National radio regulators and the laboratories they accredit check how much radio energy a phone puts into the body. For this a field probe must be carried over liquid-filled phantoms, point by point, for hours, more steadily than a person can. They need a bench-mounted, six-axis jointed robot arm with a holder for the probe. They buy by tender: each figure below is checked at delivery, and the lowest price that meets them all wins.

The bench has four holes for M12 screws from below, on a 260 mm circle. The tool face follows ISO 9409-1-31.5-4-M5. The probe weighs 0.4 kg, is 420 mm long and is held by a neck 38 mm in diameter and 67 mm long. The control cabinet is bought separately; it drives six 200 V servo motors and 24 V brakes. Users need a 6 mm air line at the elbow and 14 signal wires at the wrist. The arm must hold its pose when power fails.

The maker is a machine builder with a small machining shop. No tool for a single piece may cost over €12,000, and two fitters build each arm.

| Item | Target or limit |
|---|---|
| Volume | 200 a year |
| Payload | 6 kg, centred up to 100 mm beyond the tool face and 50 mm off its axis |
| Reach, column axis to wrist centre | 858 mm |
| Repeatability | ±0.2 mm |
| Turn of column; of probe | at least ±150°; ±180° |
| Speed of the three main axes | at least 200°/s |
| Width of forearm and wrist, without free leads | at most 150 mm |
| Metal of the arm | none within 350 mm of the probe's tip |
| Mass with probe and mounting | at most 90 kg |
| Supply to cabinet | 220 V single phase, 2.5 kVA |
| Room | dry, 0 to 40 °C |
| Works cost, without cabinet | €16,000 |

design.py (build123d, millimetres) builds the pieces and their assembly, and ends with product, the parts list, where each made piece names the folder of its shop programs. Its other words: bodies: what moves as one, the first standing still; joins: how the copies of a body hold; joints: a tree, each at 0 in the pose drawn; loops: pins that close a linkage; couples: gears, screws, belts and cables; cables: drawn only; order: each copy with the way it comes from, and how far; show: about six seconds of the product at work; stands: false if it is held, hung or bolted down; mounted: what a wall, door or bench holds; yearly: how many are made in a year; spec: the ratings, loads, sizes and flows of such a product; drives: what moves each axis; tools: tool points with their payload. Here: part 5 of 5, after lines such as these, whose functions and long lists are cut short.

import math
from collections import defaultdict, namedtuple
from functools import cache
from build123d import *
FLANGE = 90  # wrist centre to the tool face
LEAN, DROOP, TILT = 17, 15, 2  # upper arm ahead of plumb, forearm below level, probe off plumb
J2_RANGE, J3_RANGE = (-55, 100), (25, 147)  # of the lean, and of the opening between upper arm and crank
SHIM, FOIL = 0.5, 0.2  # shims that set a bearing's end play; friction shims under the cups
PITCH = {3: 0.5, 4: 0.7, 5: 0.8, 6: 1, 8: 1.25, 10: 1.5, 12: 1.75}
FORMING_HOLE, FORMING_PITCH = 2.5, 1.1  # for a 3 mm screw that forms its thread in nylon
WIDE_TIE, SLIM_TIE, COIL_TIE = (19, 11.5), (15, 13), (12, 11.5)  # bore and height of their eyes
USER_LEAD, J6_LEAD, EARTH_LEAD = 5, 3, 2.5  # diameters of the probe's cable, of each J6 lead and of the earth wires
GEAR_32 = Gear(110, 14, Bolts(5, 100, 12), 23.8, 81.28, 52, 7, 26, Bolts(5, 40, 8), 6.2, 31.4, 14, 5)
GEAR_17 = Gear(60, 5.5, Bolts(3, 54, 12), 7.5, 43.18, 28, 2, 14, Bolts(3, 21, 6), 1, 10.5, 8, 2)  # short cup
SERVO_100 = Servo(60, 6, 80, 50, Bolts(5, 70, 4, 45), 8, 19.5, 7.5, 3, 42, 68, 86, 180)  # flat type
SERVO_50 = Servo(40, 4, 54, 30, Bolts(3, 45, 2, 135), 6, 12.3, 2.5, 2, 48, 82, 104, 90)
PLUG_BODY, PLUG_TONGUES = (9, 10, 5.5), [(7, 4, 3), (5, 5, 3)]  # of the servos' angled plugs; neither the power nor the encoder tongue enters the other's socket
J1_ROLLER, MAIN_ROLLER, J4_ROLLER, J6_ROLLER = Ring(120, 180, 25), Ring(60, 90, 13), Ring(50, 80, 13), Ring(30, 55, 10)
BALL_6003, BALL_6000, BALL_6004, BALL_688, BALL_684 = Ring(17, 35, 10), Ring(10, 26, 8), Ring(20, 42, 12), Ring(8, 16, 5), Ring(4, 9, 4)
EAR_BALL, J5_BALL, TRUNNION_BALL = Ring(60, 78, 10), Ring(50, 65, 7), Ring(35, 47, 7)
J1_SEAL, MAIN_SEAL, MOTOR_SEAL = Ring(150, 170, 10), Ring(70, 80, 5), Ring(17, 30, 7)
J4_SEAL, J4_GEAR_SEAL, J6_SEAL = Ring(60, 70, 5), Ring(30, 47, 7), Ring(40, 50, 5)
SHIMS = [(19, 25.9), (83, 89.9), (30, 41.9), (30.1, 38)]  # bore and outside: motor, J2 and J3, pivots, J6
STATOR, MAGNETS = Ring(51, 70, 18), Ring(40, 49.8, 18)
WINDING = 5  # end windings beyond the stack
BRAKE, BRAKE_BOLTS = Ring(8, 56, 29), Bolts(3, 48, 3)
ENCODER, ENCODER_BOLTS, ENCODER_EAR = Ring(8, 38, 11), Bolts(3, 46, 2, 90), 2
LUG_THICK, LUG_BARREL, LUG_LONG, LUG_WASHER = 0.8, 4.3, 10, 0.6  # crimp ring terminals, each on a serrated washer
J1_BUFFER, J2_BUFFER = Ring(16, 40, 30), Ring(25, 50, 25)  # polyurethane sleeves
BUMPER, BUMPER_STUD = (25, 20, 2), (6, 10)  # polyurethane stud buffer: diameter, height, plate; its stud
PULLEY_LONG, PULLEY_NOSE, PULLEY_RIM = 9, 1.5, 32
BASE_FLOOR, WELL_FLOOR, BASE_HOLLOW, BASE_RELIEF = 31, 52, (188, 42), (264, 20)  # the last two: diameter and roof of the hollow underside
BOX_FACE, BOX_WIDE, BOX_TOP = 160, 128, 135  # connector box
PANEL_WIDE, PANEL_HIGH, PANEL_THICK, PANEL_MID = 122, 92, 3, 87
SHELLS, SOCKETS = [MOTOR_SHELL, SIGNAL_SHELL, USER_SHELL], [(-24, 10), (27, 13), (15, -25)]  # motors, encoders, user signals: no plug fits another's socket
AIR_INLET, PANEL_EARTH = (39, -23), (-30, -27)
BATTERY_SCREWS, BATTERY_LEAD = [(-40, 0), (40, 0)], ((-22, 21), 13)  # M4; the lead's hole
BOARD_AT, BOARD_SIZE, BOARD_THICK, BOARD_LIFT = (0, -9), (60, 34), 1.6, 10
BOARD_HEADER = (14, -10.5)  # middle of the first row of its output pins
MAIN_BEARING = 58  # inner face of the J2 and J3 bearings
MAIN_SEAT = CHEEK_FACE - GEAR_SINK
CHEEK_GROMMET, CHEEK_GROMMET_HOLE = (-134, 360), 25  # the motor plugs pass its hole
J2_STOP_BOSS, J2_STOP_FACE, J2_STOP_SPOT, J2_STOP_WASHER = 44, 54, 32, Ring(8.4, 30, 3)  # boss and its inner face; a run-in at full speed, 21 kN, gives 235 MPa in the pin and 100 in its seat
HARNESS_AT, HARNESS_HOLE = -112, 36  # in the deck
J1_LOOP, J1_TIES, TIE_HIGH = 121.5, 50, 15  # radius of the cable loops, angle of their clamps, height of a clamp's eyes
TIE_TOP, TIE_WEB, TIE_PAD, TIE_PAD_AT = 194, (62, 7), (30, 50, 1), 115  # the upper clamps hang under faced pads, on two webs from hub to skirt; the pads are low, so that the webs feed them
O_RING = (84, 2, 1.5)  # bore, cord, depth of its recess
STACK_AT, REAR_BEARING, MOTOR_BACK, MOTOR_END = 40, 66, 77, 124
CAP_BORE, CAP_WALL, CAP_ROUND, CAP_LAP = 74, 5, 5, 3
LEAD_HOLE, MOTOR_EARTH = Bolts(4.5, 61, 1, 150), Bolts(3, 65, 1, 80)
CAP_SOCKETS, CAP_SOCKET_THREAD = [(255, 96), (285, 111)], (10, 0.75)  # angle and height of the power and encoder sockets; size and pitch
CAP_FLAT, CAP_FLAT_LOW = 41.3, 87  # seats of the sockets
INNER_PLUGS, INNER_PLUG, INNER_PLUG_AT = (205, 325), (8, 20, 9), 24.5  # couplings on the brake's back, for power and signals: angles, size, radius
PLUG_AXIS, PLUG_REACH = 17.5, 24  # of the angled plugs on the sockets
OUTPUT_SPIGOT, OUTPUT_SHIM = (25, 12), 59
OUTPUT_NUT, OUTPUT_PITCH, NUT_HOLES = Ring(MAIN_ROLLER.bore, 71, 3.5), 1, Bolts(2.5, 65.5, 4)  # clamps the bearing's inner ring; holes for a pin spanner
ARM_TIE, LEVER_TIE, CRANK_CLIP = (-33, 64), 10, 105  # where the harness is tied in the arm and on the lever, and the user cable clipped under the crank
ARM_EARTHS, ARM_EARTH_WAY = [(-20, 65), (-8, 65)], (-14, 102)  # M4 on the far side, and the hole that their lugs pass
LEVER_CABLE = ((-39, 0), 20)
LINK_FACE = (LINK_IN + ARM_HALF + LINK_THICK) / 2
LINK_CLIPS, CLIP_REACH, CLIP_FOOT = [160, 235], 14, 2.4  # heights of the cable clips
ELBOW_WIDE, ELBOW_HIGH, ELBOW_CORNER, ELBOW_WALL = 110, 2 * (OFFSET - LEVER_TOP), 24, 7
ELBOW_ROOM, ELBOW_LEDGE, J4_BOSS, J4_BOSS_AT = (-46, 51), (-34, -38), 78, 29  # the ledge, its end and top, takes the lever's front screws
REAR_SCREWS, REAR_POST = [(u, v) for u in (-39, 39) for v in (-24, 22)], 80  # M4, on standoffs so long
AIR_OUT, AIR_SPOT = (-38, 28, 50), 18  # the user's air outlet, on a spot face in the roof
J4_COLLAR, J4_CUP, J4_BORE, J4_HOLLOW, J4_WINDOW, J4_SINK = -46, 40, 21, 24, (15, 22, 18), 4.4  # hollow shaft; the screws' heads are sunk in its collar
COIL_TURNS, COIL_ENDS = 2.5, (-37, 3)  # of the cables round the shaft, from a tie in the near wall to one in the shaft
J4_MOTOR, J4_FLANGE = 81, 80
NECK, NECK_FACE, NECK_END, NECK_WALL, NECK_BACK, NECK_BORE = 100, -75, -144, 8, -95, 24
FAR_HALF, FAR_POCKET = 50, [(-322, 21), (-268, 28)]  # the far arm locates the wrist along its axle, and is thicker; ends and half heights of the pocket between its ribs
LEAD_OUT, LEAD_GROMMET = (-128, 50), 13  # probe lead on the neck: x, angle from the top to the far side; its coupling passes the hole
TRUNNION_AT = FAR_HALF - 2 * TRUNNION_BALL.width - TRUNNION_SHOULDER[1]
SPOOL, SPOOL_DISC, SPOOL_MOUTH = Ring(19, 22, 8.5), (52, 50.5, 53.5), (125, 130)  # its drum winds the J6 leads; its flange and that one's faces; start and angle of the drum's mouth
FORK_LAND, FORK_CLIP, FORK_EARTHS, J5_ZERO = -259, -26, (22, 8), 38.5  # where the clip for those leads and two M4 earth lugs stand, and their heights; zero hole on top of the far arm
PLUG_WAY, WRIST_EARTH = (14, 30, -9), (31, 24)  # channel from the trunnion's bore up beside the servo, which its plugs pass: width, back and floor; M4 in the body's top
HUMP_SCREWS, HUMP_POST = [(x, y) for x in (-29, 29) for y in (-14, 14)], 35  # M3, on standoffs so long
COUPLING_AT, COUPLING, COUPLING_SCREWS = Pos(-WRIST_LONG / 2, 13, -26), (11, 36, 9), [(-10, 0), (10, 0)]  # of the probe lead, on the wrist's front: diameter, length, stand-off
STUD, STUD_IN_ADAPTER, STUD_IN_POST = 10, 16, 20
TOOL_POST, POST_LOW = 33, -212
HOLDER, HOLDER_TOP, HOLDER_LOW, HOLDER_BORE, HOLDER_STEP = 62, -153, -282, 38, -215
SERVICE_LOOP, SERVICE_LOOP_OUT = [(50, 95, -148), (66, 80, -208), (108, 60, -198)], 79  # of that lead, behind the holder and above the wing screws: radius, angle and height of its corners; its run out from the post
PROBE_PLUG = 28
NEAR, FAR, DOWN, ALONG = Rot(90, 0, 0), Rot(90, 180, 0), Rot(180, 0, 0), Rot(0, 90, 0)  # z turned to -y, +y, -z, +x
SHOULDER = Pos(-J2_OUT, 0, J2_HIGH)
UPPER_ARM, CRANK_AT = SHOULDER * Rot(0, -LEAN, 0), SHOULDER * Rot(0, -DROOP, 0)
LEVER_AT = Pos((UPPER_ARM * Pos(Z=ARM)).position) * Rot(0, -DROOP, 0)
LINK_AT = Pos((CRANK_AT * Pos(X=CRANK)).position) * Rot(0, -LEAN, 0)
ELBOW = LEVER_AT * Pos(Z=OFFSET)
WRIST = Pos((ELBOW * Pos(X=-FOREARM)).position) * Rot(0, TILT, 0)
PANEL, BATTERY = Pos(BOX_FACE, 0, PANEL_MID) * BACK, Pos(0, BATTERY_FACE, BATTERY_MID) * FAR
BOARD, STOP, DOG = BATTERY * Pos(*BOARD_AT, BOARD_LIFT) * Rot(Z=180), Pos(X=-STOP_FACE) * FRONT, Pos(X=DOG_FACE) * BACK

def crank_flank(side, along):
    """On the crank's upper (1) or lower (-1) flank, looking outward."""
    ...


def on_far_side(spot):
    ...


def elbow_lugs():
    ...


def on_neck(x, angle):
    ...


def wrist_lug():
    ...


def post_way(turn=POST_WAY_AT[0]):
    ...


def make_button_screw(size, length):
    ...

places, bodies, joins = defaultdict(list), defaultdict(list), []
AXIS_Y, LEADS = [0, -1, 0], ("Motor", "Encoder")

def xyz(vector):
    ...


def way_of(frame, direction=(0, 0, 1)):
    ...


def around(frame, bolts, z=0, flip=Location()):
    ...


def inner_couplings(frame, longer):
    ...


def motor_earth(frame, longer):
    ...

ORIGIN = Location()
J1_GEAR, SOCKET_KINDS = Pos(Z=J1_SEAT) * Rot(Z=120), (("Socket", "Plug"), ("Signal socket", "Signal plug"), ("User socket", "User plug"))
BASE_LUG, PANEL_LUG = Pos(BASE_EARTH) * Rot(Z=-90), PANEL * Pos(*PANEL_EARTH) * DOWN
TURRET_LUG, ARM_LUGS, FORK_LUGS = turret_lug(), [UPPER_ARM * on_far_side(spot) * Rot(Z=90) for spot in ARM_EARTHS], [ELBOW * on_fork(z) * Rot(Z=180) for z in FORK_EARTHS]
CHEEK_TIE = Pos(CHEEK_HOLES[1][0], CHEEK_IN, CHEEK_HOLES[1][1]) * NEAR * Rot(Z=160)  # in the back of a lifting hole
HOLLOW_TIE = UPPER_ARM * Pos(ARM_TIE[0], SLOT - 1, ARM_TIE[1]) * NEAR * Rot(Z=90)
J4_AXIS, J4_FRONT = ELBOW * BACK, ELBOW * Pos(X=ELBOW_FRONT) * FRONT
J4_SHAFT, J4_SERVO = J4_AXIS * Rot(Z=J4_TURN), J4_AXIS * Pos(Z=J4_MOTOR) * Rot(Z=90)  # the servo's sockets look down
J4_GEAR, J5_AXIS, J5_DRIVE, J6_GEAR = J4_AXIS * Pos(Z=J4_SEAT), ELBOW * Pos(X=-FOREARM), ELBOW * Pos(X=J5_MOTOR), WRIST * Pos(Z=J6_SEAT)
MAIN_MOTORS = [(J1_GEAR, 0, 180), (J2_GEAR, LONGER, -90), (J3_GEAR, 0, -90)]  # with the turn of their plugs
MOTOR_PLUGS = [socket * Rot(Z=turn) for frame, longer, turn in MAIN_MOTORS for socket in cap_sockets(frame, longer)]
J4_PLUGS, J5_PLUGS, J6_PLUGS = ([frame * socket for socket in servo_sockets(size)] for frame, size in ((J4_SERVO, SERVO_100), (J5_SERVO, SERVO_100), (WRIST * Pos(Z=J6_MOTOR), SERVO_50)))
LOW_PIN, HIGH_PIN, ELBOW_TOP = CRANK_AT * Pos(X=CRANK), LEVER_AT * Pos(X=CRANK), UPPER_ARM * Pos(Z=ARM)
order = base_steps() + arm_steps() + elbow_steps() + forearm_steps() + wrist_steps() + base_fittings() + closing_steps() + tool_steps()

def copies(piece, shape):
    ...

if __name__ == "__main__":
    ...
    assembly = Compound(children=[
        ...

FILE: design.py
        *copies("Button screw M4x12", make_button_screw(4, 12)),  # Button screw M4x12
        *copies("Button screw M6x16", make_button_screw(6, 16)),  # Button screw M6x16
        *copies("Button screw M8x16", make_button_screw(8, 16)),  # Button screw M8x16
    ])


# ================================================================ parts list
# The A356 castings come from the foundry heat-treated to T6
# Cap screws are of class 12.9. Every screw but those of covers, earth lugs and probe holder goes in with thread locker, and metal joints round a grease room get flange sealant
# The seat of every earth lug is masked, and stays bare metal
IVORY, IVORY_ABS, BLACK = "#e6dcc6 paint", "#e6dcc6 plastic", "#1c1a1a paint"
MADE = {
    "Mounting plate": ("mild steel S235", BLACK),
    "Base": ("cast iron", BLACK),
    "J1 table": ("steel C45", "steel"),
    "J1 retainer": ("mild steel S235", "blackened steel"),
    "J1 clamp ring": ("steel C45", "blackened steel"),
    "Cable shelf": ("PA12", "white plastic"),
    "Stop block": ("mild steel S235", "blackened steel"),
    "Stop dog": ("steel C45", "blackened steel"),
    "J1 stop pin": ("mild steel S235", "blackened steel"),
    "J2 stop pin": ("alloy steel 42CrMo4", "blackened steel"),
    "Connector panel": ("steel DC01", BLACK),
    "Battery board": ("FR4", "green"),
    "Battery cover": ("PA12", "black plastic"),
    "Turret": ("aluminium A356", IVORY),
    "Well cover": ("PA12", IVORY),
    "Motor flange": ("aluminium 6061-T6", "black anodised"),
    "Motor housing": ("aluminium 6061-T6", "black anodised"),
    "J2 motor housing": ("aluminium 6061-T6", "black anodised"),
    "Motor shaft": ("steel C45", "steel"),
    "J2 motor shaft": ("steel C45", "steel"),
    "Motor cap": ("aluminium 6061-T6", "black anodised"),
    "Motor lid": ("aluminium 6061-T6", "black anodised"),
    "Cup washer": ("steel C45", "blackened steel"),
    "J2 output shaft": ("steel C45", "steel"),
    "J3 output shaft": ("steel C45", "steel"),
    "Output nut": ("steel C45", "steel"),
    "Bearing sleeve": ("steel C45", "steel"),
    "Upper arm": ("aluminium A356", IVORY),
    "Crank": ("aluminium 6061-T6", "black anodised"),
    "Elbow lever": ("aluminium 6061-T6", IVORY),
    "Link": ("aluminium A356", IVORY),
    "Elbow pin": ("steel C45", "steel"),
    "Link pin": ("steel C45", "steel"),
    "Pivot spacer": ("steel C45", "steel"),
    "Pivot cap": ("aluminium 6061-T6", "black anodised"),
    "Elbow housing": ("aluminium A356", IVORY),
    "Side panel": ("aluminium 5052-H32", IVORY),
    "Coil guard": ("PA12", "white plastic"),
    "Rear cover": ("ABS V0", IVORY_ABS),
    "J4 ring": ("aluminium 6061-T6", "black anodised"),
    "J4 seal ring": ("steel C45", "steel"),
    "J4 shaft": ("steel C45", "steel"),
    "J4 motor flange": ("aluminium 6061-T6", "aluminium"),
    "Forearm": ("aluminium A356", IVORY),
    "Near cover": ("ABS V0", IVORY_ABS),
    "Far cover": ("ABS V0", IVORY_ABS),
    "J5 motor plate": ("mild steel S235", "zinc steel"),
    "J5 housing": ("steel C45", "steel"),
    "J5 bearing plate": ("aluminium 6061-T6", "aluminium"),
    "J5 input shaft": ("steel C45", "steel"),
    "Trunnion": ("steel C45", "steel"),
    "Wrist body": ("aluminium 6061-T6", IVORY),
    "Wrist cover": ("ABS V0", IVORY_ABS),
    "J6 housing": ("aluminium 6061-T6", "black anodised"),
    "Tool flange": ("steel C45", "blackened steel"),
    "J6 clamp disc": ("mild steel S235", "blackened steel"),
    "J5 stop plate": ("mild steel S235", "blackened steel"),
    "Tool adapter": ("aluminium 6061-T6", "black anodised"),
    "Tool post": ("acetal (POM)", "black plastic"),
    "Probe holder": ("acetal (POM)", "black plastic"),
    "Wrist cover plate": ("aluminium 5052-H32", IVORY),
    "J4 cup washer": ("steel C45", "blackened steel"),
    "J5 cup washer": ("steel C45", "blackened steel"),
    "J6 cup washer": ("steel C45", "blackened steel"),
    "Rear gasket": ("foam", "grey foam"),
    "Wrist gasket": ("foam", "grey foam"),
}


def thread(size, start, end, male=False, pitch=None):
    return {"male": male, "d": size, "pitch": pitch or PITCH[size], "from": xyz(start), "to": xyz(end)}


def bought(name, material, finish, grams, *threads):
    return {"bought": name, "material": material, "finish": finish, "grams": grams, **({"threads": list(threads)} if threads else {})}


def sized(ring):
    return " x ".join(f"{v:g}" for v in ring)


pieces = {name: {"folder": name.lower().replace(" ", "_"), "material": material, "finish": finish} for name, (material, finish) in MADE.items()}
NUT_SEAT = MAIN_BEARING + MAIN_ROLLER.width - MAIN_SEAT
pieces["Output nut"]["threads"] = [thread(OUTPUT_NUT.bore, (0, 0, 0), (0, 0, OUTPUT_NUT.width), False, OUTPUT_PITCH)]
for piece in ("J2 output shaft", "J3 output shaft"):
    pieces[piece]["threads"] = [thread(OUTPUT_NUT.bore, (0, 0, -GEAR_32.drop - FOIL), (0, 0, NUT_SEAT - OUTPUT_PITCH), True, OUTPUT_PITCH)]
for axis, name, grams in (("Main", "cup component set 32, 100 to 1, 137 N m", 890), ("J2", "cup component set 32, 120 to 1, 137 N m", 890), ("J4", "cup component set 20, 80 to 1, 34 N m, hub bored 8", 270),
                          ("J5", "short cup component set 17, 100 to 1, 16 N m, 27 N m average", 100), ("J6", "cup component set 14, 50 to 1, 5.4 N m, keyed hub", 90)):
    for part, material, finish, share in (("circular spline", "cast iron", "grey steel", 0.5), ("flexspline", "alloy steel", "bright steel", 0.2), ("wave generator", "bearing steel", "bright steel", 0.3)):
        pieces[f"{axis} {part}"] = bought("strain wave reducer, " + name, material, finish, round(share * grams))
for name, parts, grams in (("frameless servo motor 70 x 18, bore 40, 200 V 400 W, 1.25 N m, 2.8 A, with thermal protector", ("Stator", "Windings", "Magnets"), (161, 110, 95)),
                           ("frameless servo motor 70 x 38, bore 40, 200 V 750 W, 2.4 N m, 4.4 A, with thermal protector", ("J2 stator", "J2 windings", "J2 magnets"), (340, 175, 200))):
    for part, material, finish, weight in zip(parts, ("laminated silicon steel", "copper, potted", "steel ring with neodymium magnets"), ("steel", "copper", "nickel"), grams):
        pieces[part] = bought(name, material, finish, weight)

for watts, name, servo_size, grams in ((100, "flat AC servo motor 200 V 100 W, 0.32 N m, 0.9 A, with 24 V brake, absolute encoder, shaft seal and thermal protector", SERVO_100, (480, 120, 220, 80)),
                                       (50, "AC servo motor 200 V 50 W, 0.16 N m, 0.6 A, with 24 V brake, absolute encoder, shaft seal and thermal protector", SERVO_50, (300, 70, 170, 60))):
    pieces[f"Servo {watts} W stator"] = bought(name, "aluminium, steel and copper", BLACK, grams[0])
    pieces[f"Servo {watts} W rotor"] = bought(name, "steel", "bright steel", grams[1], thread(3, (0, 0, -servo_size.reach), (0, 0, 8 - servo_size.reach)))
    pieces[f"Servo {watts} W brake"] = bought(name, "steel and copper", "grey steel", grams[2])
    pieces[f"Servo {watts} W encoder"] = bought(name, "PBT", "#a02820 plastic", grams[3])
for piece, kind, ring, grams in (("J1 bearing", "crossed roller bearing", J1_ROLLER, 2600), ("Main bearing", "crossed roller bearing", MAIN_ROLLER, 300), ("J4 bearing", "crossed roller bearing, sealed,", J4_ROLLER, 270),
                                 ("J6 bearing", "crossed roller bearing", J6_ROLLER, 120), ("Ear bearing", "thin section bearing, sealed,", EAR_BALL, 104), ("J5 bearing", "thin section bearing, sealed, clearance C2,", J5_BALL, 52),
                                 ("Trunnion bearing", "thin section bearing, sealed, clearance C2,", TRUNNION_BALL, 30)):
    for part, share in (("inner", 0.42), ("outer", 0.58)):
        pieces[f"{piece} {part} ring"] = bought(f"{kind} {sized(ring)}", "bearing steel", "ground steel", round(share * grams))
for piece, ring, grams in (("J1 seal", J1_SEAL, 70), ("Main seal", MAIN_SEAL, 10), ("Motor seal", MOTOR_SEAL, 7), ("J4 seal", J4_SEAL, 9), ("J4 gear seal", J4_GEAR_SEAL, 13), ("J6 seal", J6_SEAL, 6)):
    rubber = "FKM" if ring is MOTOR_SEAL else "NBR"
    pieces[piece] = bought(f"rotary shaft seal {sized(ring)}, type A, {rubber.lower()}", "rubber " + rubber, "black rubber", grams)
for piece, ring, grams in zip(("Motor shim", "Main shim", "Pivot shim", "J6 shim"), SHIMS, (1, 3.7, 2.6, 1.7)):  # chosen at assembly, to take up the end play
    pieces[piece] = bought(f"shim ring {sized(map(round, ring))} x {SHIM}", "steel", "steel", grams)
for size, grams in ((32, 2.2), (20, 0.8), (17, 0.6), (14, 0.4)):
    pieces[f"Friction shim {size}"] = bought(f"diamond-coated friction shim for cup size {size}, friction 0.4 at least", "steel", "grey steel", grams)
for kind, rating in zip(LEADS, ("K-coded, 4 pins and earth, 630 V 16 A", "A-coded, 12 pins, 30 V 1.5 A")):
    size, pitch = CAP_SOCKET_THREAD
    pieces[kind + " socket"] = bought(f"M12 panel socket, {rating}, M10 shank, with turnable insert and leads", "brass", "nickel", 9, thread(size, (0, 0, 0), (0, 0, -CAP_WALL), True, pitch), thread(12, (0, 0, 2.5), (0, 0, 10), True, 1))
    pieces[kind + " plug"] = bought(f"M12 angled plug, {rating}", "polyurethane", "black plastic", 14, thread(12, (0, 0, 3), (0, 0, 10), False, 1))
for (socket, plug), shell, name, pitch, grams in zip(SOCKET_KINDS, SHELLS, ("MIL-DTL-5015, shell 28, 37 contacts, 500 V 13 A", "MIL-DTL-5015, shell 24, 52 contacts, 125 V 5 A", "M16, 14 contacts, 60 V 3 A"), (1.4, 1.4, 0.75), (90, 70, 20)):
    pieces[socket] = bought("keyed circular panel connector " + name, "aluminium", "#33362c paint", grams, thread(shell.thread, (0, 0, 4), (0, 0, 18), True, pitch))
    pieces[plug] = bought("keyed circular cable plug " + name, "aluminium", BLACK, 2 * grams, thread(shell.thread, (0, 0, 6), (0, 0, 18), False, pitch))
for piece in places:
    for start, standard in (("Screw ", "ISO4762 "), ("Button screw ", "ISO7380 "), ("Set screw ", "ISO4026 "), ("Dowel ", "ISO2338 "), ("Bearing 6", "BEARING 6")):
        if piece.startswith(start):
            pieces[piece] = {"bought": standard + piece.removeprefix(start).split()[0]}
for part, grams in (("inner", 1.2), ("outer", 2.3)):  # its seals keep the J5 gear's grease from the belt
    pieces[f"Bearing 688 {part} ring"] = bought(f"ball bearing 688-2RS, sealed, {sized(BALL_688)}", "bearing steel", "ground steel", grams)
BUMPER_NAME = "polyurethane stud buffer 25 x 20, M6 x 10, 90 Shore A"
BRAKE_NAME, ENCODER_NAME, PROBE_NAME = "spring-applied holding brake 2 N m static, 24 V 0.4 A, bore 8, 56 x 29, flange", "absolute encoder kit 38, bore 8, 17 bit, multi-turn, 5 V 0.1 A", "isotropic electric field probe with amplifier, 9 V"
SET_THREAD = thread(3, (0, -GEAR_17.shaft / 2, PULLEY_LONG / 2), (0, -12.6, PULLEY_LONG / 2))
pieces |= {
    "Brake": bought(BRAKE_NAME, "mild steel S235", "zinc steel", 350, *[thread(3, spot.position, (spot * Pos(Z=-6)).position) for spot in around(ORIGIN, ENCODER_BOLTS, BRAKE.width)]),
    "Brake disc": bought(BRAKE_NAME, "steel hub, aluminium disc with linings", "black linings", 25),
    "Encoder": bought(ENCODER_NAME, "PBT with circuit board", "#1f6b3a plastic", 22),
    "Encoder disc": bought(ENCODER_NAME, "steel", "bright steel", 8),
    "O-ring": {"bought": f"ORING {O_RING[0]}x{O_RING[1]}", "material": "rubber NBR"},
    "Gear pulley": bought("timing pulley HTD 3M, 30 teeth, 6 mm belt, bore 8, keyway 2, one flange", "aluminium", "aluminium", 14, SET_THREAD),
    "Motor pulley": bought("timing pulley HTD 3M, 30 teeth, 6 mm belt, bore 8, keyway 3, two flanges", "aluminium", "aluminium", 14, SET_THREAD),
    "Belt": bought("timing belt round-tooth 3 mm, 6 wide, endless, 375 long, 125 teeth", "rubber", "black rubber", 5) | {"flexible": True},
    "Servo plug": bought("keyed angled servo power plug, 6 contacts, 250 V 3 A", "PA6", "black plastic", 1),
    "Servo signal plug": bought("keyed angled servo encoder plug, 9 contacts, 30 V 1 A", "PA6", "grey plastic", 1),
    "Motor coupling": bought("latching wire-to-wire connector pair, 4 contacts, 600 V 14 A, with adhesive foot", "PA6", "white plastic", 3),
    "Encoder coupling": bought("latching wire-to-wire connector pair, 10 contacts, 50 V 2 A, with adhesive foot", "PA6", "black plastic", 2),
    "Lid plug": bought("barbed rubber blanking plug 10", "rubber", "#d2691e plastic", 1),
    "Grease nipple": bought("grease nipple DIN 71412 A, M6 x 1", "steel", "zinc steel", 3, thread(6, (0, 0, 0), (0, 0, -5.5), True)),
    "Grease plug": {"bought": "ISO4026 M6x6"},
    "Buffer": bought(f"polyurethane spring sleeve {sized(J1_BUFFER)}, 90 Shore A", "polyurethane rubber", "black rubber", 38),
    "J2 buffer": bought(f"polyurethane spring sleeve {sized(J2_BUFFER)}, 90 Shore A", "polyurethane rubber", "black rubber", 44),
    "Bumper plate": bought(BUMPER_NAME, "steel", "zinc steel", 10, thread(BUMPER_STUD[0], (0, 0, 0), (0, 0, -BUMPER_STUD[1]), True)),
    "Bumper": bought(BUMPER_NAME, "polyurethane rubber", "black rubber", 11),
    "Output shim": bought(f"diamond-coated friction shim {OUTPUT_SPIGOT[0]} x {OUTPUT_SHIM}, friction 0.4 at least", "steel", "grey steel", 3),
    "Air union": bought("bulkhead push-in union for 6 mm tube, M12 x 1", "brass", "nickel", 16, thread(12, (0, 0, 0), (0, 0, -14), True, 1)),
    "Union nut": {"bought": "ISO4035 M12x1"},
    "Lead sleeve": bought("split barbed rubber strain relief sleeve 5.5 x 4", "rubber", "black rubber", 0.5),
    "Grommet 5": bought("split barbed rubber grommet 13 x 5", "rubber", "black rubber", 1),
    "Trunnion bush": bought("split barbed rubber cable bush 17 x 6.5", "rubber", "black rubber", 2),
    "Grommet 15": bought("split barbed rubber grommet 25 x 15", "rubber", "black rubber", 4),
    "Cable clip": bought("nylon P-clip 5", "PA6", "white plastic", 1),
    "Fork clip": bought("nylon P-clip 6.5", "PA6", "white plastic", 1),
    **{piece: bought(f"hexagon standoff M{size} x {length}, male and female", "steel", "zinc steel", grams, thread(size, (0, 0, 0), (0, 0, -2 * size), True), thread(size, (0, 0, length), (0, 0, length - 3 * size)))
       for piece, size, length, grams in (("Standoff", 3, BOARD_LIFT, 2), ("Rear standoff", 4, REAR_POST, 26), ("Wrist standoff", 3, HUMP_POST, 7))},
    "Lead coupling": bought("keyed 14-pin in-line coupling, plug and socket 11 x 18 each", "brass", BLACK, 16),
    "Coupling clip": bought("screw-on spring clip for 11 mm", "PA6", "black plastic", 1),
    "Wing screw": bought("wing screw M6 x 16, nylon", "PA6", "#efe6cf plastic", 2, thread(6, (0, 0, 0), (0, 0, -16), True)),
    "Probe body": bought(PROBE_NAME, "acetal", "black plastic", 330),
    "Probe stem": bought(PROBE_NAME, "PEEK", "#c98a4b plastic", 20),
    "Probe ball": bought(PROBE_NAME, "acetal", "black plastic", 9),
    "Probe plug": bought(PROBE_NAME, "brass", "nickel", 8),
    "Cable bush 17": bought("split barbed rubber cable bush 20 x 17", "rubber", "black rubber", 1.5),
    "Cable bush 11": bought("split barbed rubber cable bush 13 x 11", "rubber", "black rubber", 1),
    "Sealing washer": bought("copper sealing washer 3.2 x 5.7 x 1", "copper", "copper", 0.2),
    **{f"Earth terminal M{size}": bought(f"crimp ring terminal M{size} for the earth wire", "copper, tinned", "tin", 0.6) for size in (3, 4)},
    **{f"Serrated washer M{size}": bought(f"serrated contact washer M{size}", "steel", "zinc steel", grams) for size, grams in ((3, 0.07), (4, 0.13))},
    "Shim ring": bought("shim ring 50 x 55 x 1", "steel", "steel", 3),
    "Trunnion shim": bought("ground shim ring 35 x 39 x 1.5, in steps of 0.01", "steel", "steel", 3),
    "Grommet 28": bought("split barbed rubber grommet 36 x 28", "rubber", "black rubber", 4),
    "Harness clamp 19": bought("cable saddle for two M4 screws, with two heavy ties, for 19 mm", "PA6", "black plastic", 4),
    "Wide push tie": bought("push-mount cable tie for a 6.8 hole, for 19 mm", "PA6", "black plastic", 1),
    "Slim push tie": bought("push-mount cable tie for a 6.8 hole, for 15 mm", "PA6", "black plastic", 1),
    "Coil tie": bought("push-mount cable tie for a 6.8 hole, for 12 mm", "PA6", "black plastic", 1),
    "Forming screw 3x10": bought("thread-forming screw for plastics 3 x 10, button head", "steel", "zinc steel", 0.6, thread(3, (0, 0, 0), (0, 0, -10), True, -FORMING_PITCH)),
    "Window liner": bought("rubber edge trim for a 4.5 wall, cut to length", "rubber", "black rubber", 1),
    "Washer M8": bought("hardened heavy washer DIN 6340, 8.4 x 23 x 4", "steel", "blackened steel", 11),
    "Large washer M8": bought(f"large washer {sized(J2_STOP_WASHER)}", "steel", "blackened steel", 15),
    "Washer M5": bought("large washer 5.3 x 20 x 1.5", "steel", "zinc steel", 3),
    "Washer M3": bought("large washer 3.2 x 12 x 1", "steel", "zinc steel", 1),
    "Key 5x16": bought("parallel key DIN 6885 A 5 x 5 x 16", "steel C45", "steel", 3),
    "Key 2x8": bought("parallel key DIN 6885 A 2 x 2 x 8", "steel C45", "steel", 0.2),
    "Key 2x6": bought("parallel key DIN 6885 A 2 x 2 x 6", "steel C45", "steel", 0.2),
    "Stud": {"bought": f"ROD M{STUD}x{STUD_IN_ADAPTER + STUD_IN_POST}"},
}


def hinge(name, on, moves, frame, axis, travel=None):
    return {"name": name, "type": "hinge", "on": on, "moves": moves, "at": xyz(frame.position), "axis": axis, **({"range": travel} if travel else {})}


def reducer(follows, drive, ratio, wave, cup):
    return {"follows": follows, "drive": drive, "ratio": ratio, "between": [wave, cup], "unit": True}


def drive(joint, stator, rotor, rated, peak, speed, **more):
    return {"joint": joint, "by": [stator, rotor], "rated": rated, "peak": peak, "speed": speed, "brake": True, **more}


OPENING, BEND = 90 + LEAN - DROOP, 90 - DROOP - TILT  # between upper arm and crank, and of the wrist, as drawn


# ================================================================ cables inside the castings
def on(body, frame, *spots):
    return [(body, (frame * Pos(*spot)).position) for spot in spots]


def polar(radius, angle, height):
    return radius * math.cos(math.radians(angle)), radius * math.sin(math.radians(angle)), height


def lane(way, angle, radius):
    """The way of one cable in a bundle, beside that of the bundle's core."""
    legs = [(b - a).normalized() for (_, a), (_, b) in zip(way, way[1:])]
    side, beside = legs[0].cross(Vector(0, 0, 1)).normalized().rotate(Axis((0, 0, 0), legs[0]), angle) * radius, []
    for (body, corner), before, after in zip(way, legs[:1] + legs, legs + legs[-1:]):
        mitre = before + after
        beside.append((body, corner + side - before * (side.dot(mitre) / before.dot(mitre))))
        side -= mitre * (2 * side.dot(mitre) / mitre.dot(mitre))
    return beside


def cable(diameter, way, finish="black rubber"):
    """Runs along the corners of a way, and rounds each as widely as its legs allow."""
    legs = [b - a for (_, a), (_, b) in zip(way, way[1:])]
    turns = [0] + [math.tan(math.radians(a.get_angle(b)) / 2) for a, b in zip(legs, legs[1:])] + [0]
    radii = [leg.length / (a + b + 1e-6) for leg, a, b in zip(legs, turns, turns[1:])]
    through = [(*way[0], legs[0])]
    for k, (body, corner) in enumerate(way[1:-1], 1):
        before, after, reach = legs[k - 1].normalized(), legs[k].normalized(), min(radii[k - 1], radii[k]) * turns[k]
        crown = corner + (after - before) * (reach / 2 / (1 + 1 / math.hypot(1, turns[k])))
        for spot, heading in ((corner - before * reach, before), (crown, before + after), (corner + after * reach, after)):
            if min((spot - through[-1][1]).length, (spot - way[-1][1]).length) > diameter and (spot is not crown or turns[k] > 0.4):
                through.append((body, spot, heading))
    return {"d": diameter, "finish": finish, "through": [[body, xyz(spot), xyz(heading.normalized())] for body, spot, heading in through + [(*way[-1], legs[-1])]]}


def j1_loop(side):
    """A rolling U: along the base's trough, up, and back under the turret's deck. Each leg lies free over 85 degrees, half of J1's swing.
    The bundle wears a greased braided sleeve between its clamps"""
    low, high, leg = BASE_FLOOR + TIE_HIGH, TIE_TOP - TIE_HIGH, ((126, J1_TIES - 15), (126, J1_TIES + 15), (127, 103), (125, 141))
    return (on("base", ORIGIN, *[polar(r, side * a, z) for r, a, z in ((121, 20, 60), *[(*spot, low) for spot in leg], (121, 164, 56), (119, 173, 95))])
            + on("turret", ORIGIN, *[polar(r, side * a, z) for r, a, z in ((119, 173, 131), (120, 164, 169), *[(*spot, high) for spot in leg[::-1]])]))


def j4_coil():
    """Up from the lever to the tie in the wall, round the shaft to its tie, and in by the window.
    The 11 mm bundle is 427 long between the ties. J4 winds it from 2 turns, where the guards would let it be 460, to 3, where it needs 405."""
    (start, end), corners, wall = COIL_ENDS, round(8 * COIL_TURNS), ELBOW_WALL + COIL_TIE[1] - ELBOW_WIDE / 2
    radius, dive = (J4_GEAR_SEAL.bore / 2 + COIL_TIE[1]) / math.cos(math.radians(22.5)), J4_WINDOW[0] + 2
    turns = [polar(radius, 202.5 - 45 * k, start + (end - start) * (k - 0.5) / corners) for k in range(2, corners + 1)]
    return (UP_THE_ARM[-1:] + on("elbow", J4_AXIS, (-1, -28, start - 1), (wall, -18, start), (wall, 17, start), *turns[:corners // 2]) + on("forearm", J4_AXIS, *turns[corners // 2:])
            + on("forearm", J4_SHAFT, (-32, -6, end + 2), (-34, 30, dive - 1), (0, 28, dive), (3, -4, dive), (0, 0, J4_COLLAR), (0, 0, NECK_BACK - 3)))


def from_socket(socket, pin, side):
    """From behind a base socket to the loop on one side."""
    y, z = SOCKETS[socket][0] + pin[0], PANEL_MID + SOCKETS[socket][1] + pin[1]
    across = [(120, side * 28, z - 8)] if y * side < 0 else []
    return on("base", ORIGIN, (BOX_FACE - 9, y, z), (120, y, z), *across)


def to_main_motor(plug, *spots):
    return on("turret", ORIGIN, *spots) + on("turret", plug, (PLUG_REACH + 20, 0, PLUG_AXIS), (PLUG_REACH, 0, PLUG_AXIS))


def up_cheek(side, apart):
    x, z = CHEEK_GROMMET[0] + apart, CHEEK_GROMMET[1]
    return (20 + apart, side * 94, 262), (x + 26, side * 78, z - 14), (x, side * 78, z), (x, side * 136, z)


def to_servo(body, plug, straight):
    return on(body, plug, (0, -PLUG_BODY[1] / 2 - straight, PLUG_BODY[2] / 2), (0, -PLUG_BODY[1] / 2, PLUG_BODY[2] / 2))


def round_the_spool(layer, across):
    """Through the fork's clip, inward round the trunnion's drum like a clock spring, and by its bore into the wrist. J5 winds the spiral from 1.7 to 2.4 turns."""
    (u, v), high, eye = across, SPOOL_DISC[2] + layer, FAR_HALF + J6_LEAD + 1.45
    clip = [(FORK_LAND + x, eye + v, FORK_CLIP + CLIP_REACH + u) for x in (24, -14)]
    spiral = [polar((24 - 0.3 * k) / math.cos(math.radians(15)), 30 * k - 467, high) for k in range(21)]
    return (on("forearm", ELBOW, *clip, (-325, high, -22)) + on("forearm", WRIST * FAR, *spiral[:8])
            + on("wrist", WRIST * FAR, *spiral[8:], (-18.3, 9, high), (-18.3, -4, high), (layer, -6, high), (u, v, TRUNNION_AT + 7), (u, v, TRUNNION_AT), (u, v, PLUG_WAY[1] - 5 + v)))


def to_j6(plug, layer, across):
    """Out of the fork's far window, and at last up the channel beside the servo."""
    z = across[0] - 3
    return (on("forearm", ELBOW, (-154, 8, z), (-178, 8, z), (-178, FAR_HALF + 4, z)) + round_the_spool(layer, across)
            + on("wrist", plug, (0, -16, PLUG_BODY[2] / 2), (0, -PLUG_BODY[1] / 2, PLUG_BODY[2] / 2)))


def through_arm_wall(lug, apart, *spots):
    """From a lug on the arm's far side, through its grommet."""
    return from_lug("upper arm", lug, 5) + on("upper arm", UPPER_ARM * on_far_side(ARM_EARTH_WAY), (apart, -6, 11), (apart, 0, 0), (apart, 0, -20)) + on("upper arm", UPPER_ARM, *spots)


def from_lug(body, lug, straight):
    barrel = LUG_WASHER + LUG_BARREL / 2
    return on(body, lug, (7 + LUG_LONG, 0, barrel), (7 + LUG_LONG + straight, 0, barrel))


def in_motor(frame, longer):
    """Each socket's leads end in a coupling under the lid; from there they go on to windings and earth screw, and to encoder and brake."""
    inside, (power, low), (signal, high), top = frame * Pos(Z=longer), *CAP_SOCKETS, MOTOR_BACK + BRAKE.width + INNER_PLUG[2] / 2
    way = lambda *spots: on("turret", inside, *[polar(*spot) for spot in spots])
    end = lambda k, side, straight, across=0: on("turret", inner_couplings(frame, longer)[k], *[(across, side * (INNER_PLUG[1] / 2 + v), INNER_PLUG[2] / 2) for v in (0, straight)])
    hole, back = LEAD_HOLE.circle / 2, CAP_FLAT - CAP_WALL
    return [cable(2, way((back, power, low), (30.5, power, low + 3), (33, power - 4, top + 1)) + end(0, 1, 6, 2)[::-1]),
            cable(2, end(0, -1, 6) + way((hole + 1, LEAD_HOLE.start + 5, top), (hole, LEAD_HOLE.start, MOTOR_BACK + 10), (hole, LEAD_HOLE.start, STACK_AT + STATOR.width + WINDING))),
            cable(2, end(0, -1, 5, -2) + way((27, 150, top + 3), (33, 135, top), (33, 132, MOTOR_BACK + 14)) + from_lug("turret", motor_earth(frame, longer) * Pos(X=-2), 7)[::-1], EARTH_WIRE),
            cable(2, way((back, signal, high), (29, signal + 2, top)) + end(1, -1, 1)[:1], "grey plastic"),
            cable(2, end(1, 1, 8) + way((27, 20, top + 2), (ENCODER.outer / 2, 35, top + 2)), "grey plastic"),
            cable(1.5, end(1, 1, 6, 2) + way((32, 18, top), (33, 24, top - 12), (BRAKE.outer / 2, 28, top - 14)), "red plastic")]


EARTH_WIRE, PINS = "#8fb030 plastic", [polar(6.5, 60 * k, 0) for k in range(6)]
MAIN_LOOP, WRIST_LOOP = j1_loop(-1), j1_loop(1)
TO_THE_ARM = (WRIST_LOOP + on("turret", ORIGIN, polar(124, 25, 183), polar(114, 24, 231), polar(111, 58, 231), polar(112, 88, 231), polar(110, 118, 229), polar(110, 150, 222), (HARNESS_AT, 0, 216), (HARNESS_AT, 0, 280))
              + on("turret", CHEEK_TIE, (-52, 0, WIDE_TIE[1]), (124, 0, WIDE_TIE[1]))  # from this tie a loop hangs ahead of the hub, which J2 takes up as it leans back
              + on("upper arm", UPPER_ARM, (-134, -15, -33), (-88, 10, 15)) + on("upper arm", HOLLOW_TIE, (-42, 0, WIDE_TIE[1]), (30, 0, WIDE_TIE[1])))
UP_THE_ARM = (TO_THE_ARM + on("upper arm", UPPER_ARM, (-33, 32, 142), (4, 28, 180), (4, -32, 206), (-34, -28, 240), (-26, 2, 272), (-22, 0, 300))  # one open turn is J3's service loop: 366 between the ties, of which the full opening needs 335
              + on("elbow", LEVER_AT, (LEVER_CABLE[0][0], 0, -16), (LEVER_CABLE[0][0], 0, 30)))
COIL = j4_coil()
ROUND_THE_BACK = [polar(124, -14, 196), polar(106, 8, 208), polar(97, 30, 218), polar(97, 68, 218)]
MAIN_ENDS = [[(98, -42, 185), (112, -30, 220)], [(112, -50, 196), (110, -30, 224), (88, 6, 228)],
             [(103, -44, 187), (90, -46, 222), (48, -82, 222), *up_cheek(-1, -3.3)], [(114, -56, 186), (94, -52, 228), (54, -86, 228), *up_cheek(-1, 3.3)],
             [*ROUND_THE_BACK, *up_cheek(1, 3.3)], [*[(x, y, z - 7) for x, y, z in ROUND_THE_BACK], *up_cheek(1, -3.3)]]
WRIST_ENDS = [on("elbow", J4_AXIS, (4, -31, x), (y, z, x), (y, z, ELBOW_ROOM[1] - 25), (y - 5, z - 1, ELBOW_ROOM[1] - 5), (y - 5, z - 1, J4_MOTOR)) + to_servo("elbow", plug, 14)
              for plug, (x, y, z) in zip(J4_PLUGS, ((-41, 39, -32.5), (-36, 35, -35.5)))]  # along the far corner, behind the guard
WRIST_ENDS += [lane(COIL, angle, 3.5)[1:] + on("forearm", ELBOW, (-154, -8, z)) + to_servo("forearm", plug, reach) for plug, angle, z, reach in zip(J5_PLUGS, (296, 124), (-6, 6), (22, 36))]
WRIST_ENDS += [lane(COIL, angle, 4)[1:] + to_j6(plug, layer, across) for plug, angle, layer, across in zip(J6_PLUGS, (352, 68), (1.6, 4.6), ((-1.5, -0.8), (1.5, -0.8)))]
CLIP_HIGH = -LINK_FACE - USER_LEAD / 2 - 1.2
USER_WAY = (on("upper arm", UPPER_ARM, (-36, 14, 128), (-32, -20, 128), (-38, -17, 50), (-52, -17, 10))  # back out of the arm, round the crank's hub and pin, up the near face of the link: it stays out of every gap that closes
            + on("crank", CRANK_AT, (-52, -16, -44), (10, -14, -66)) + on("crank", CRANK_AT * crank_flank(-1, CRANK_CLIP), *[(x, CLIP_REACH, USER_LEAD / 2 + 1.2) for x in (-34, 28)])
            + on("link", LINK_AT, (50, -14, -55), (60, -14, 15), (34, -18, 70), (30, -48, 110), (CLIP_REACH, CLIP_HIGH, LINK_CLIPS[0] - 24), (CLIP_REACH, CLIP_HIGH, LINK_CLIPS[1] + 24), (38, -46, 288), (14, -12, 296), (-27, -18, 298), (-34, -38, 322))  # J3 takes up the loop behind the pin as it opens
            + on("elbow", LEVER_AT, (66, -36, -2), (40, -33, 34)) + on("elbow", J4_AXIS, (-31, -33, 40), (-43, -32, 17), (-41, -34, -37)))
PROBE_ARCH = (on("forearm", ELBOW * on_neck(*LEAD_OUT), (0, 0, -46), (0, 0, -4), (0, 0, 80)) + on("forearm", ELBOW, (-205, 105, 116))
              + on("wrist", WRIST, (15, 90, 158), (-47, 13, 112)))  # it bows to the far side, and so reaches over the hump with the wrist bent right down

# Rails, from the controller's cabinet (220 V single phase, 2.5 kVA), which holds the fuses, the six drives, the six brake outputs and the stop circuit:
#   310 V link to the drives; 24 V 3 A for the brakes; 5 V 1 A for the encoders; 3.6 V 0.12 mA from the battery board keeps their count for two years.
#   Socket (36 of 37 contacts, 13 A): 18 phases, each motor from its own drive. J1 and J3 2.8 A (7.8 peak) and J2 4.4 A (12 peak) on 0.75 mm2; J4, J5 0.9 A (2.7) on 0.25 mm2; J6 0.6 A (1.8) on 0.14 mm2.
#     6 brake feeds (0.4 A) and 2 returns, three spliced to each; the brake pairs of J1 to J3 run in their encoder leads. With the drives off, a held button on the cabinet frees the one brake that is selected.
#     10 earths: one to each motor; one each, of 1.5 mm2, to the lugs on base, panel, turret and upper arm.
#     From the arm, bonds of 1.5 mm2 cross J3, J4 and J5 to earth screws in elbow, forearm and wrist: 0.05 ohm from the wrist to the socket.
#   Signal socket (42 of 52 contacts): for each axis 5 V, serial data and the motor's thermal protector, a pair each, and the shield, to the drive's encoder input.
#     The six battery pairs leave the encoder leads behind it, for the board under the battery cover; the cell is changed there with the controller on.
#   User socket: 14 x 0.05 mm2, 9 V 0.1 A and three signal pairs, to the coupling on the wrist and on to the probe. Air: 6 mm tube, 6 bar, to the union on the elbow.
#   The stop button and the pendant's dead-man switch open two contactors ahead of the drives and cut the 24 V, so all brakes close.
cables = [cable(6, from_socket(k % 2, PINS[k], -1) + lane(MAIN_LOOP, 60 * k, 6.1) + to_main_motor(plug, *end)) for k, (plug, end) in enumerate(zip(MOTOR_PLUGS, MAIN_ENDS))]  # power and encoder of J1, J2, J3
cables += [cable(4 if k < 4 else J6_LEAD, from_socket(k % 2, PINS[(k + 3) % 6], 1) + lane(UP_THE_ARM, 300 - 48 * k, 5.1) + end) for k, end in enumerate(WRIST_ENDS)]  # of J4, J5, J6
cables += [
    cable(6, on("base", PANEL * Pos(*AIR_INLET), (0, 0, -11), (0, 0, -38)) + UP_THE_ARM[1:] + on("elbow", J4_AXIS, (0, -27, -40), (34, -15, -40), (34, 8, -40))
          + on("elbow", ELBOW * Pos(AIR_OUT), (0, 0, -24), (0, 0, -14)), "black plastic"),  # air
    cable(USER_LEAD, from_socket(2, (0, 0), 1)[:2] + lane(TO_THE_ARM, 0, 5.6)[1:] + USER_WAY + lane(COIL, 210, 3)[3:-1] + PROBE_ARCH + on("wrist", WRIST * COUPLING_AT, (-COUPLING[2], 0, COUPLING[1] / 2))),  # user signals
    cable(4, on("wrist", WRIST * COUPLING_AT, (-COUPLING[2], 0, -COUPLING[1] / 2), (-COUPLING[2] - 6, 0, -45)) + on("wrist", WRIST, (-38, 24, -108))
          + on("tool", WRIST, *[polar(*spot) for spot in SERVICE_LOOP]) + on("tool", WRIST * post_way(), (0, 0, SERVICE_LOOP_OUT), (0, 0, -6), (0, 0, -TOOL_POST / 2 - 4))
          + on("tool", WRIST, (0, 0, HOLDER_STEP + PROBE_PLUG)), "#d8c9a0 plastic"),  # to the probe: 345 hang free from coupling to sleeve, and wind round post and holder as J6 makes a full turn either way
    cable(EARTH_LEAD, from_lug("base", BASE_LUG, 15) + from_socket(0, (0, -13), -1)[::-1], EARTH_WIRE),
    cable(EARTH_LEAD, from_lug("base", PANEL_LUG, 10) + on("base", PANEL, (-2, -14, -26)) + from_socket(0, (12, -7), -1)[::-1], EARTH_WIRE),
    cable(EARTH_LEAD, from_socket(0, (0, 0), -1) + MAIN_LOOP + on("turret", ORIGIN, polar(124, -28, 180), polar(104, -28, 191)) + from_lug("turret", TURRET_LUG, 14)[::-1], EARTH_WIRE),
    cable(EARTH_LEAD, from_socket(0, (12, 7), 1) + lane(TO_THE_ARM, 180, 7.4) + through_arm_wall(ARM_LUGS[0], 1.25)[::-1], EARTH_WIRE),
    cable(EARTH_LEAD, through_arm_wall(ARM_LUGS[1], -1.25, (-21, 26, 130)) + lane(UP_THE_ARM, 0, 4.4)[len(TO_THE_ARM) + 1:] + on("elbow", J4_AXIS, (0, -37, -28), (31, -40, -31), (31, -40, 19), (29, -40, J4_MOTOR + 4), (6, -45, 76))
          + from_lug("elbow", ELBOW * elbow_lugs()[1], 10)[::-1], EARTH_WIRE),  # bonds across J3
    cable(EARTH_LEAD, from_lug("elbow", ELBOW * elbow_lugs()[0], 12) + on("elbow", J4_AXIS, (47, -34, 90), (30, -43, 89), (36, -37, 50), (44, -24, 22), (45, -31, -38), (2, -38, -31)) + lane(COIL, 30, 4.2)[2:]
          + on("forearm", ELBOW, (-154, 8, 4), (-178, 8, 4), (-178, FAR_HALF + 4, 6)) + from_lug("forearm", FORK_LUGS[0], 14)[::-1], EARTH_WIRE),  # across J4
    cable(EARTH_LEAD, from_lug("forearm", FORK_LUGS[1], 16) + on("forearm", ELBOW, (FORK_LAND + 33, FAR_HALF + 6, FORK_CLIP + CLIP_REACH)) + round_the_spool(7.4, (0, 1.6))[1:]
          + from_lug("wrist", WRIST * wrist_lug(), 12)[::-1], EARTH_WIRE),  # across J5
    cable(3, on("base", BOARD * Pos(*BOARD_HEADER), (0, -9, 4.5)) + on("base", BATTERY * Pos(*BATTERY_LEAD[0]), (0, 0, 14.5), (0, 0, -22))
          + on("base", ORIGIN, *[polar(130, angle, 108) for angle in (60, 40)], (118, 52, 108)) + from_socket(1, (0, 12), 1)[::-1], "grey plastic")]  # battery pairs
cables += [lead for frame, longer, _ in MAIN_MOTORS for lead in in_motor(frame, longer)]
cables += [cable(shell.cable, on("base", PANEL * Pos(u, v, PANEL_THICK), (0, 0, shell.long), (0, 0, out)) + on("base", ORIGIN, (BOX_FACE + out, u + 45, shell.cable / 2), (BOX_FACE + out, u + 170, shell.cable / 2)))
           for shell, (u, v), out in zip(SHELLS, SOCKETS, (180, 150, 120))]  # toward the controller

product = {
    "name": "Six-axis parallel-link robot arm, 6 kg, 858 mm, with field probe",
    "yearly": 200,
    "pieces": pieces,
    "bodies": dict(bodies),
    "joins": joins,

    "joints": [
        hinge("J1", "base", "turret", ORIGIN, [0, 0, 1], [-170, 170]),
        hinge("J2", "turret", "upper arm", SHOULDER, AXIS_Y, [end - LEAN for end in J2_RANGE]),
        hinge("J3", "upper arm", "elbow", LEVER_AT, AXIS_Y, [OPENING - end for end in J3_RANGE[::-1]]),
        hinge("J4", "elbow", "forearm", ELBOW, way_of(J4_AXIS), [-165, 165]),
        hinge("J5", "forearm", "wrist", WRIST, AXIS_Y, [-120 - BEND, 120 - BEND]),
        hinge("J6", "wrist", "tool", WRIST, way_of(WRIST), [-360, 360]),
        hinge("crank", "turret", "crank", SHOULDER, AXIS_Y),
        hinge("link", "crank", "link", LOW_PIN, AXIS_Y),
        hinge("J1 rotor", "turret", "J1 rotor", J1_GEAR, [0, 0, 1]),
        hinge("J2 rotor", "turret", "J2 rotor", SHOULDER, AXIS_Y),
        hinge("J3 rotor", "turret", "J3 rotor", SHOULDER, AXIS_Y),
        hinge("J4 rotor", "elbow", "J4 rotor", J4_GEAR, way_of(J4_AXIS)),
        hinge("J5 input", "forearm", "J5 input", J5_AXIS, AXIS_Y),
        hinge("J5 rotor", "forearm", "J5 rotor", J5_DRIVE, AXIS_Y),
        hinge("J6 rotor", "wrist", "J6 rotor", J6_GEAR, way_of(WRIST)),
    ],
    "loops": [{"between": ["link", "elbow"], "at": xyz(HIGH_PIN.position), "axis": AXIS_Y}],
    "couples": [  # each cup flexes as its wave generator turns; it is drawn round
        reducer("J1 rotor", "J1", 100, "Main wave generator-1", "Main flexspline-1"),
        reducer("J2 rotor", "J2", -120, "J2 wave generator-1", "J2 flexspline-1"),
        reducer("J3 rotor", "crank", -100, "Main wave generator-2", "Main flexspline-2"),
        reducer("J4 rotor", "J4", -80, "J4 wave generator-1", "J4 flexspline-1"),
        reducer("J5 input", "J5", -100, "J5 wave generator-1", "J5 flexspline-1"),
        {"follows": "J5 rotor", "drive": "J5 input", "between": ["Motor pulley-1", "Gear pulley-1"], "belt": "Belt-1"},
        reducer("J6 rotor", "J6", -50, "J6 wave generator-1", "J6 flexspline-1"),
    ],
    "drives": [  # at most motor torque x ratio x 0.7, and within the gear's own limits
        drive("J1", "Stator-1", "Magnets-1", 87, 245, 237),
        drive("J2", "J2 stator-1", "J2 magnets-1", 137, 353, 240),
        drive("J3", "Stator-2", "Magnets-2", 87, 245, 288, **{"with": "J2"}),
        drive("J4", "Servo 100 W stator-1", "Servo 100 W rotor-1", 17.9, 53, 350),
        drive("J5", "Servo 100 W stator-2", "Servo 100 W rotor-2", 16.5, 37, 300),
        drive("J6", "Servo 50 W stator-1", "Servo 50 W rotor-1", 5.4, 16.7, 576),
    ],
    "tools": [{"on": "Tool flange-1", "at": xyz((WRIST * Pos(Z=-FLANGE)).position), "payload_kg": 6}],
    "cables": cables,
    "order": order,  # the harness comes made up and tested, and is threaded from the base, one plug, lug or coupling at a time, as each link goes on; grommets, bushes and the liner are split and go in after it, and the turret's ties are closed before it is lowered
    "show": [
        {"move": {"J1": -40, "J2": 20, "J3": -20}, "seconds": 1.3},
        {"move": {"J1": -40, "J2": 28, "J3": -16, "J5": -12, "J6": 180}, "seconds": 0.9},
        {"move": {"J1": 45, "J2": 28, "J3": -16, "J5": -12, "J6": -180}, "seconds": 1.5},
        {"move": {"J1": 20, "J2": -20, "J3": -15, "J4": 90, "J5": -60, "J6": 0}, "seconds": 1.3},
        {"move": {"J1": 0, "J2": 0, "J3": 0, "J4": 0, "J5": 0}, "seconds": 1.2},
    ],
    "stands": False,
    "mounted": ["Mounting plate-1"],
    "spec": {"grams": 70000 + 10500 + 1200},
}
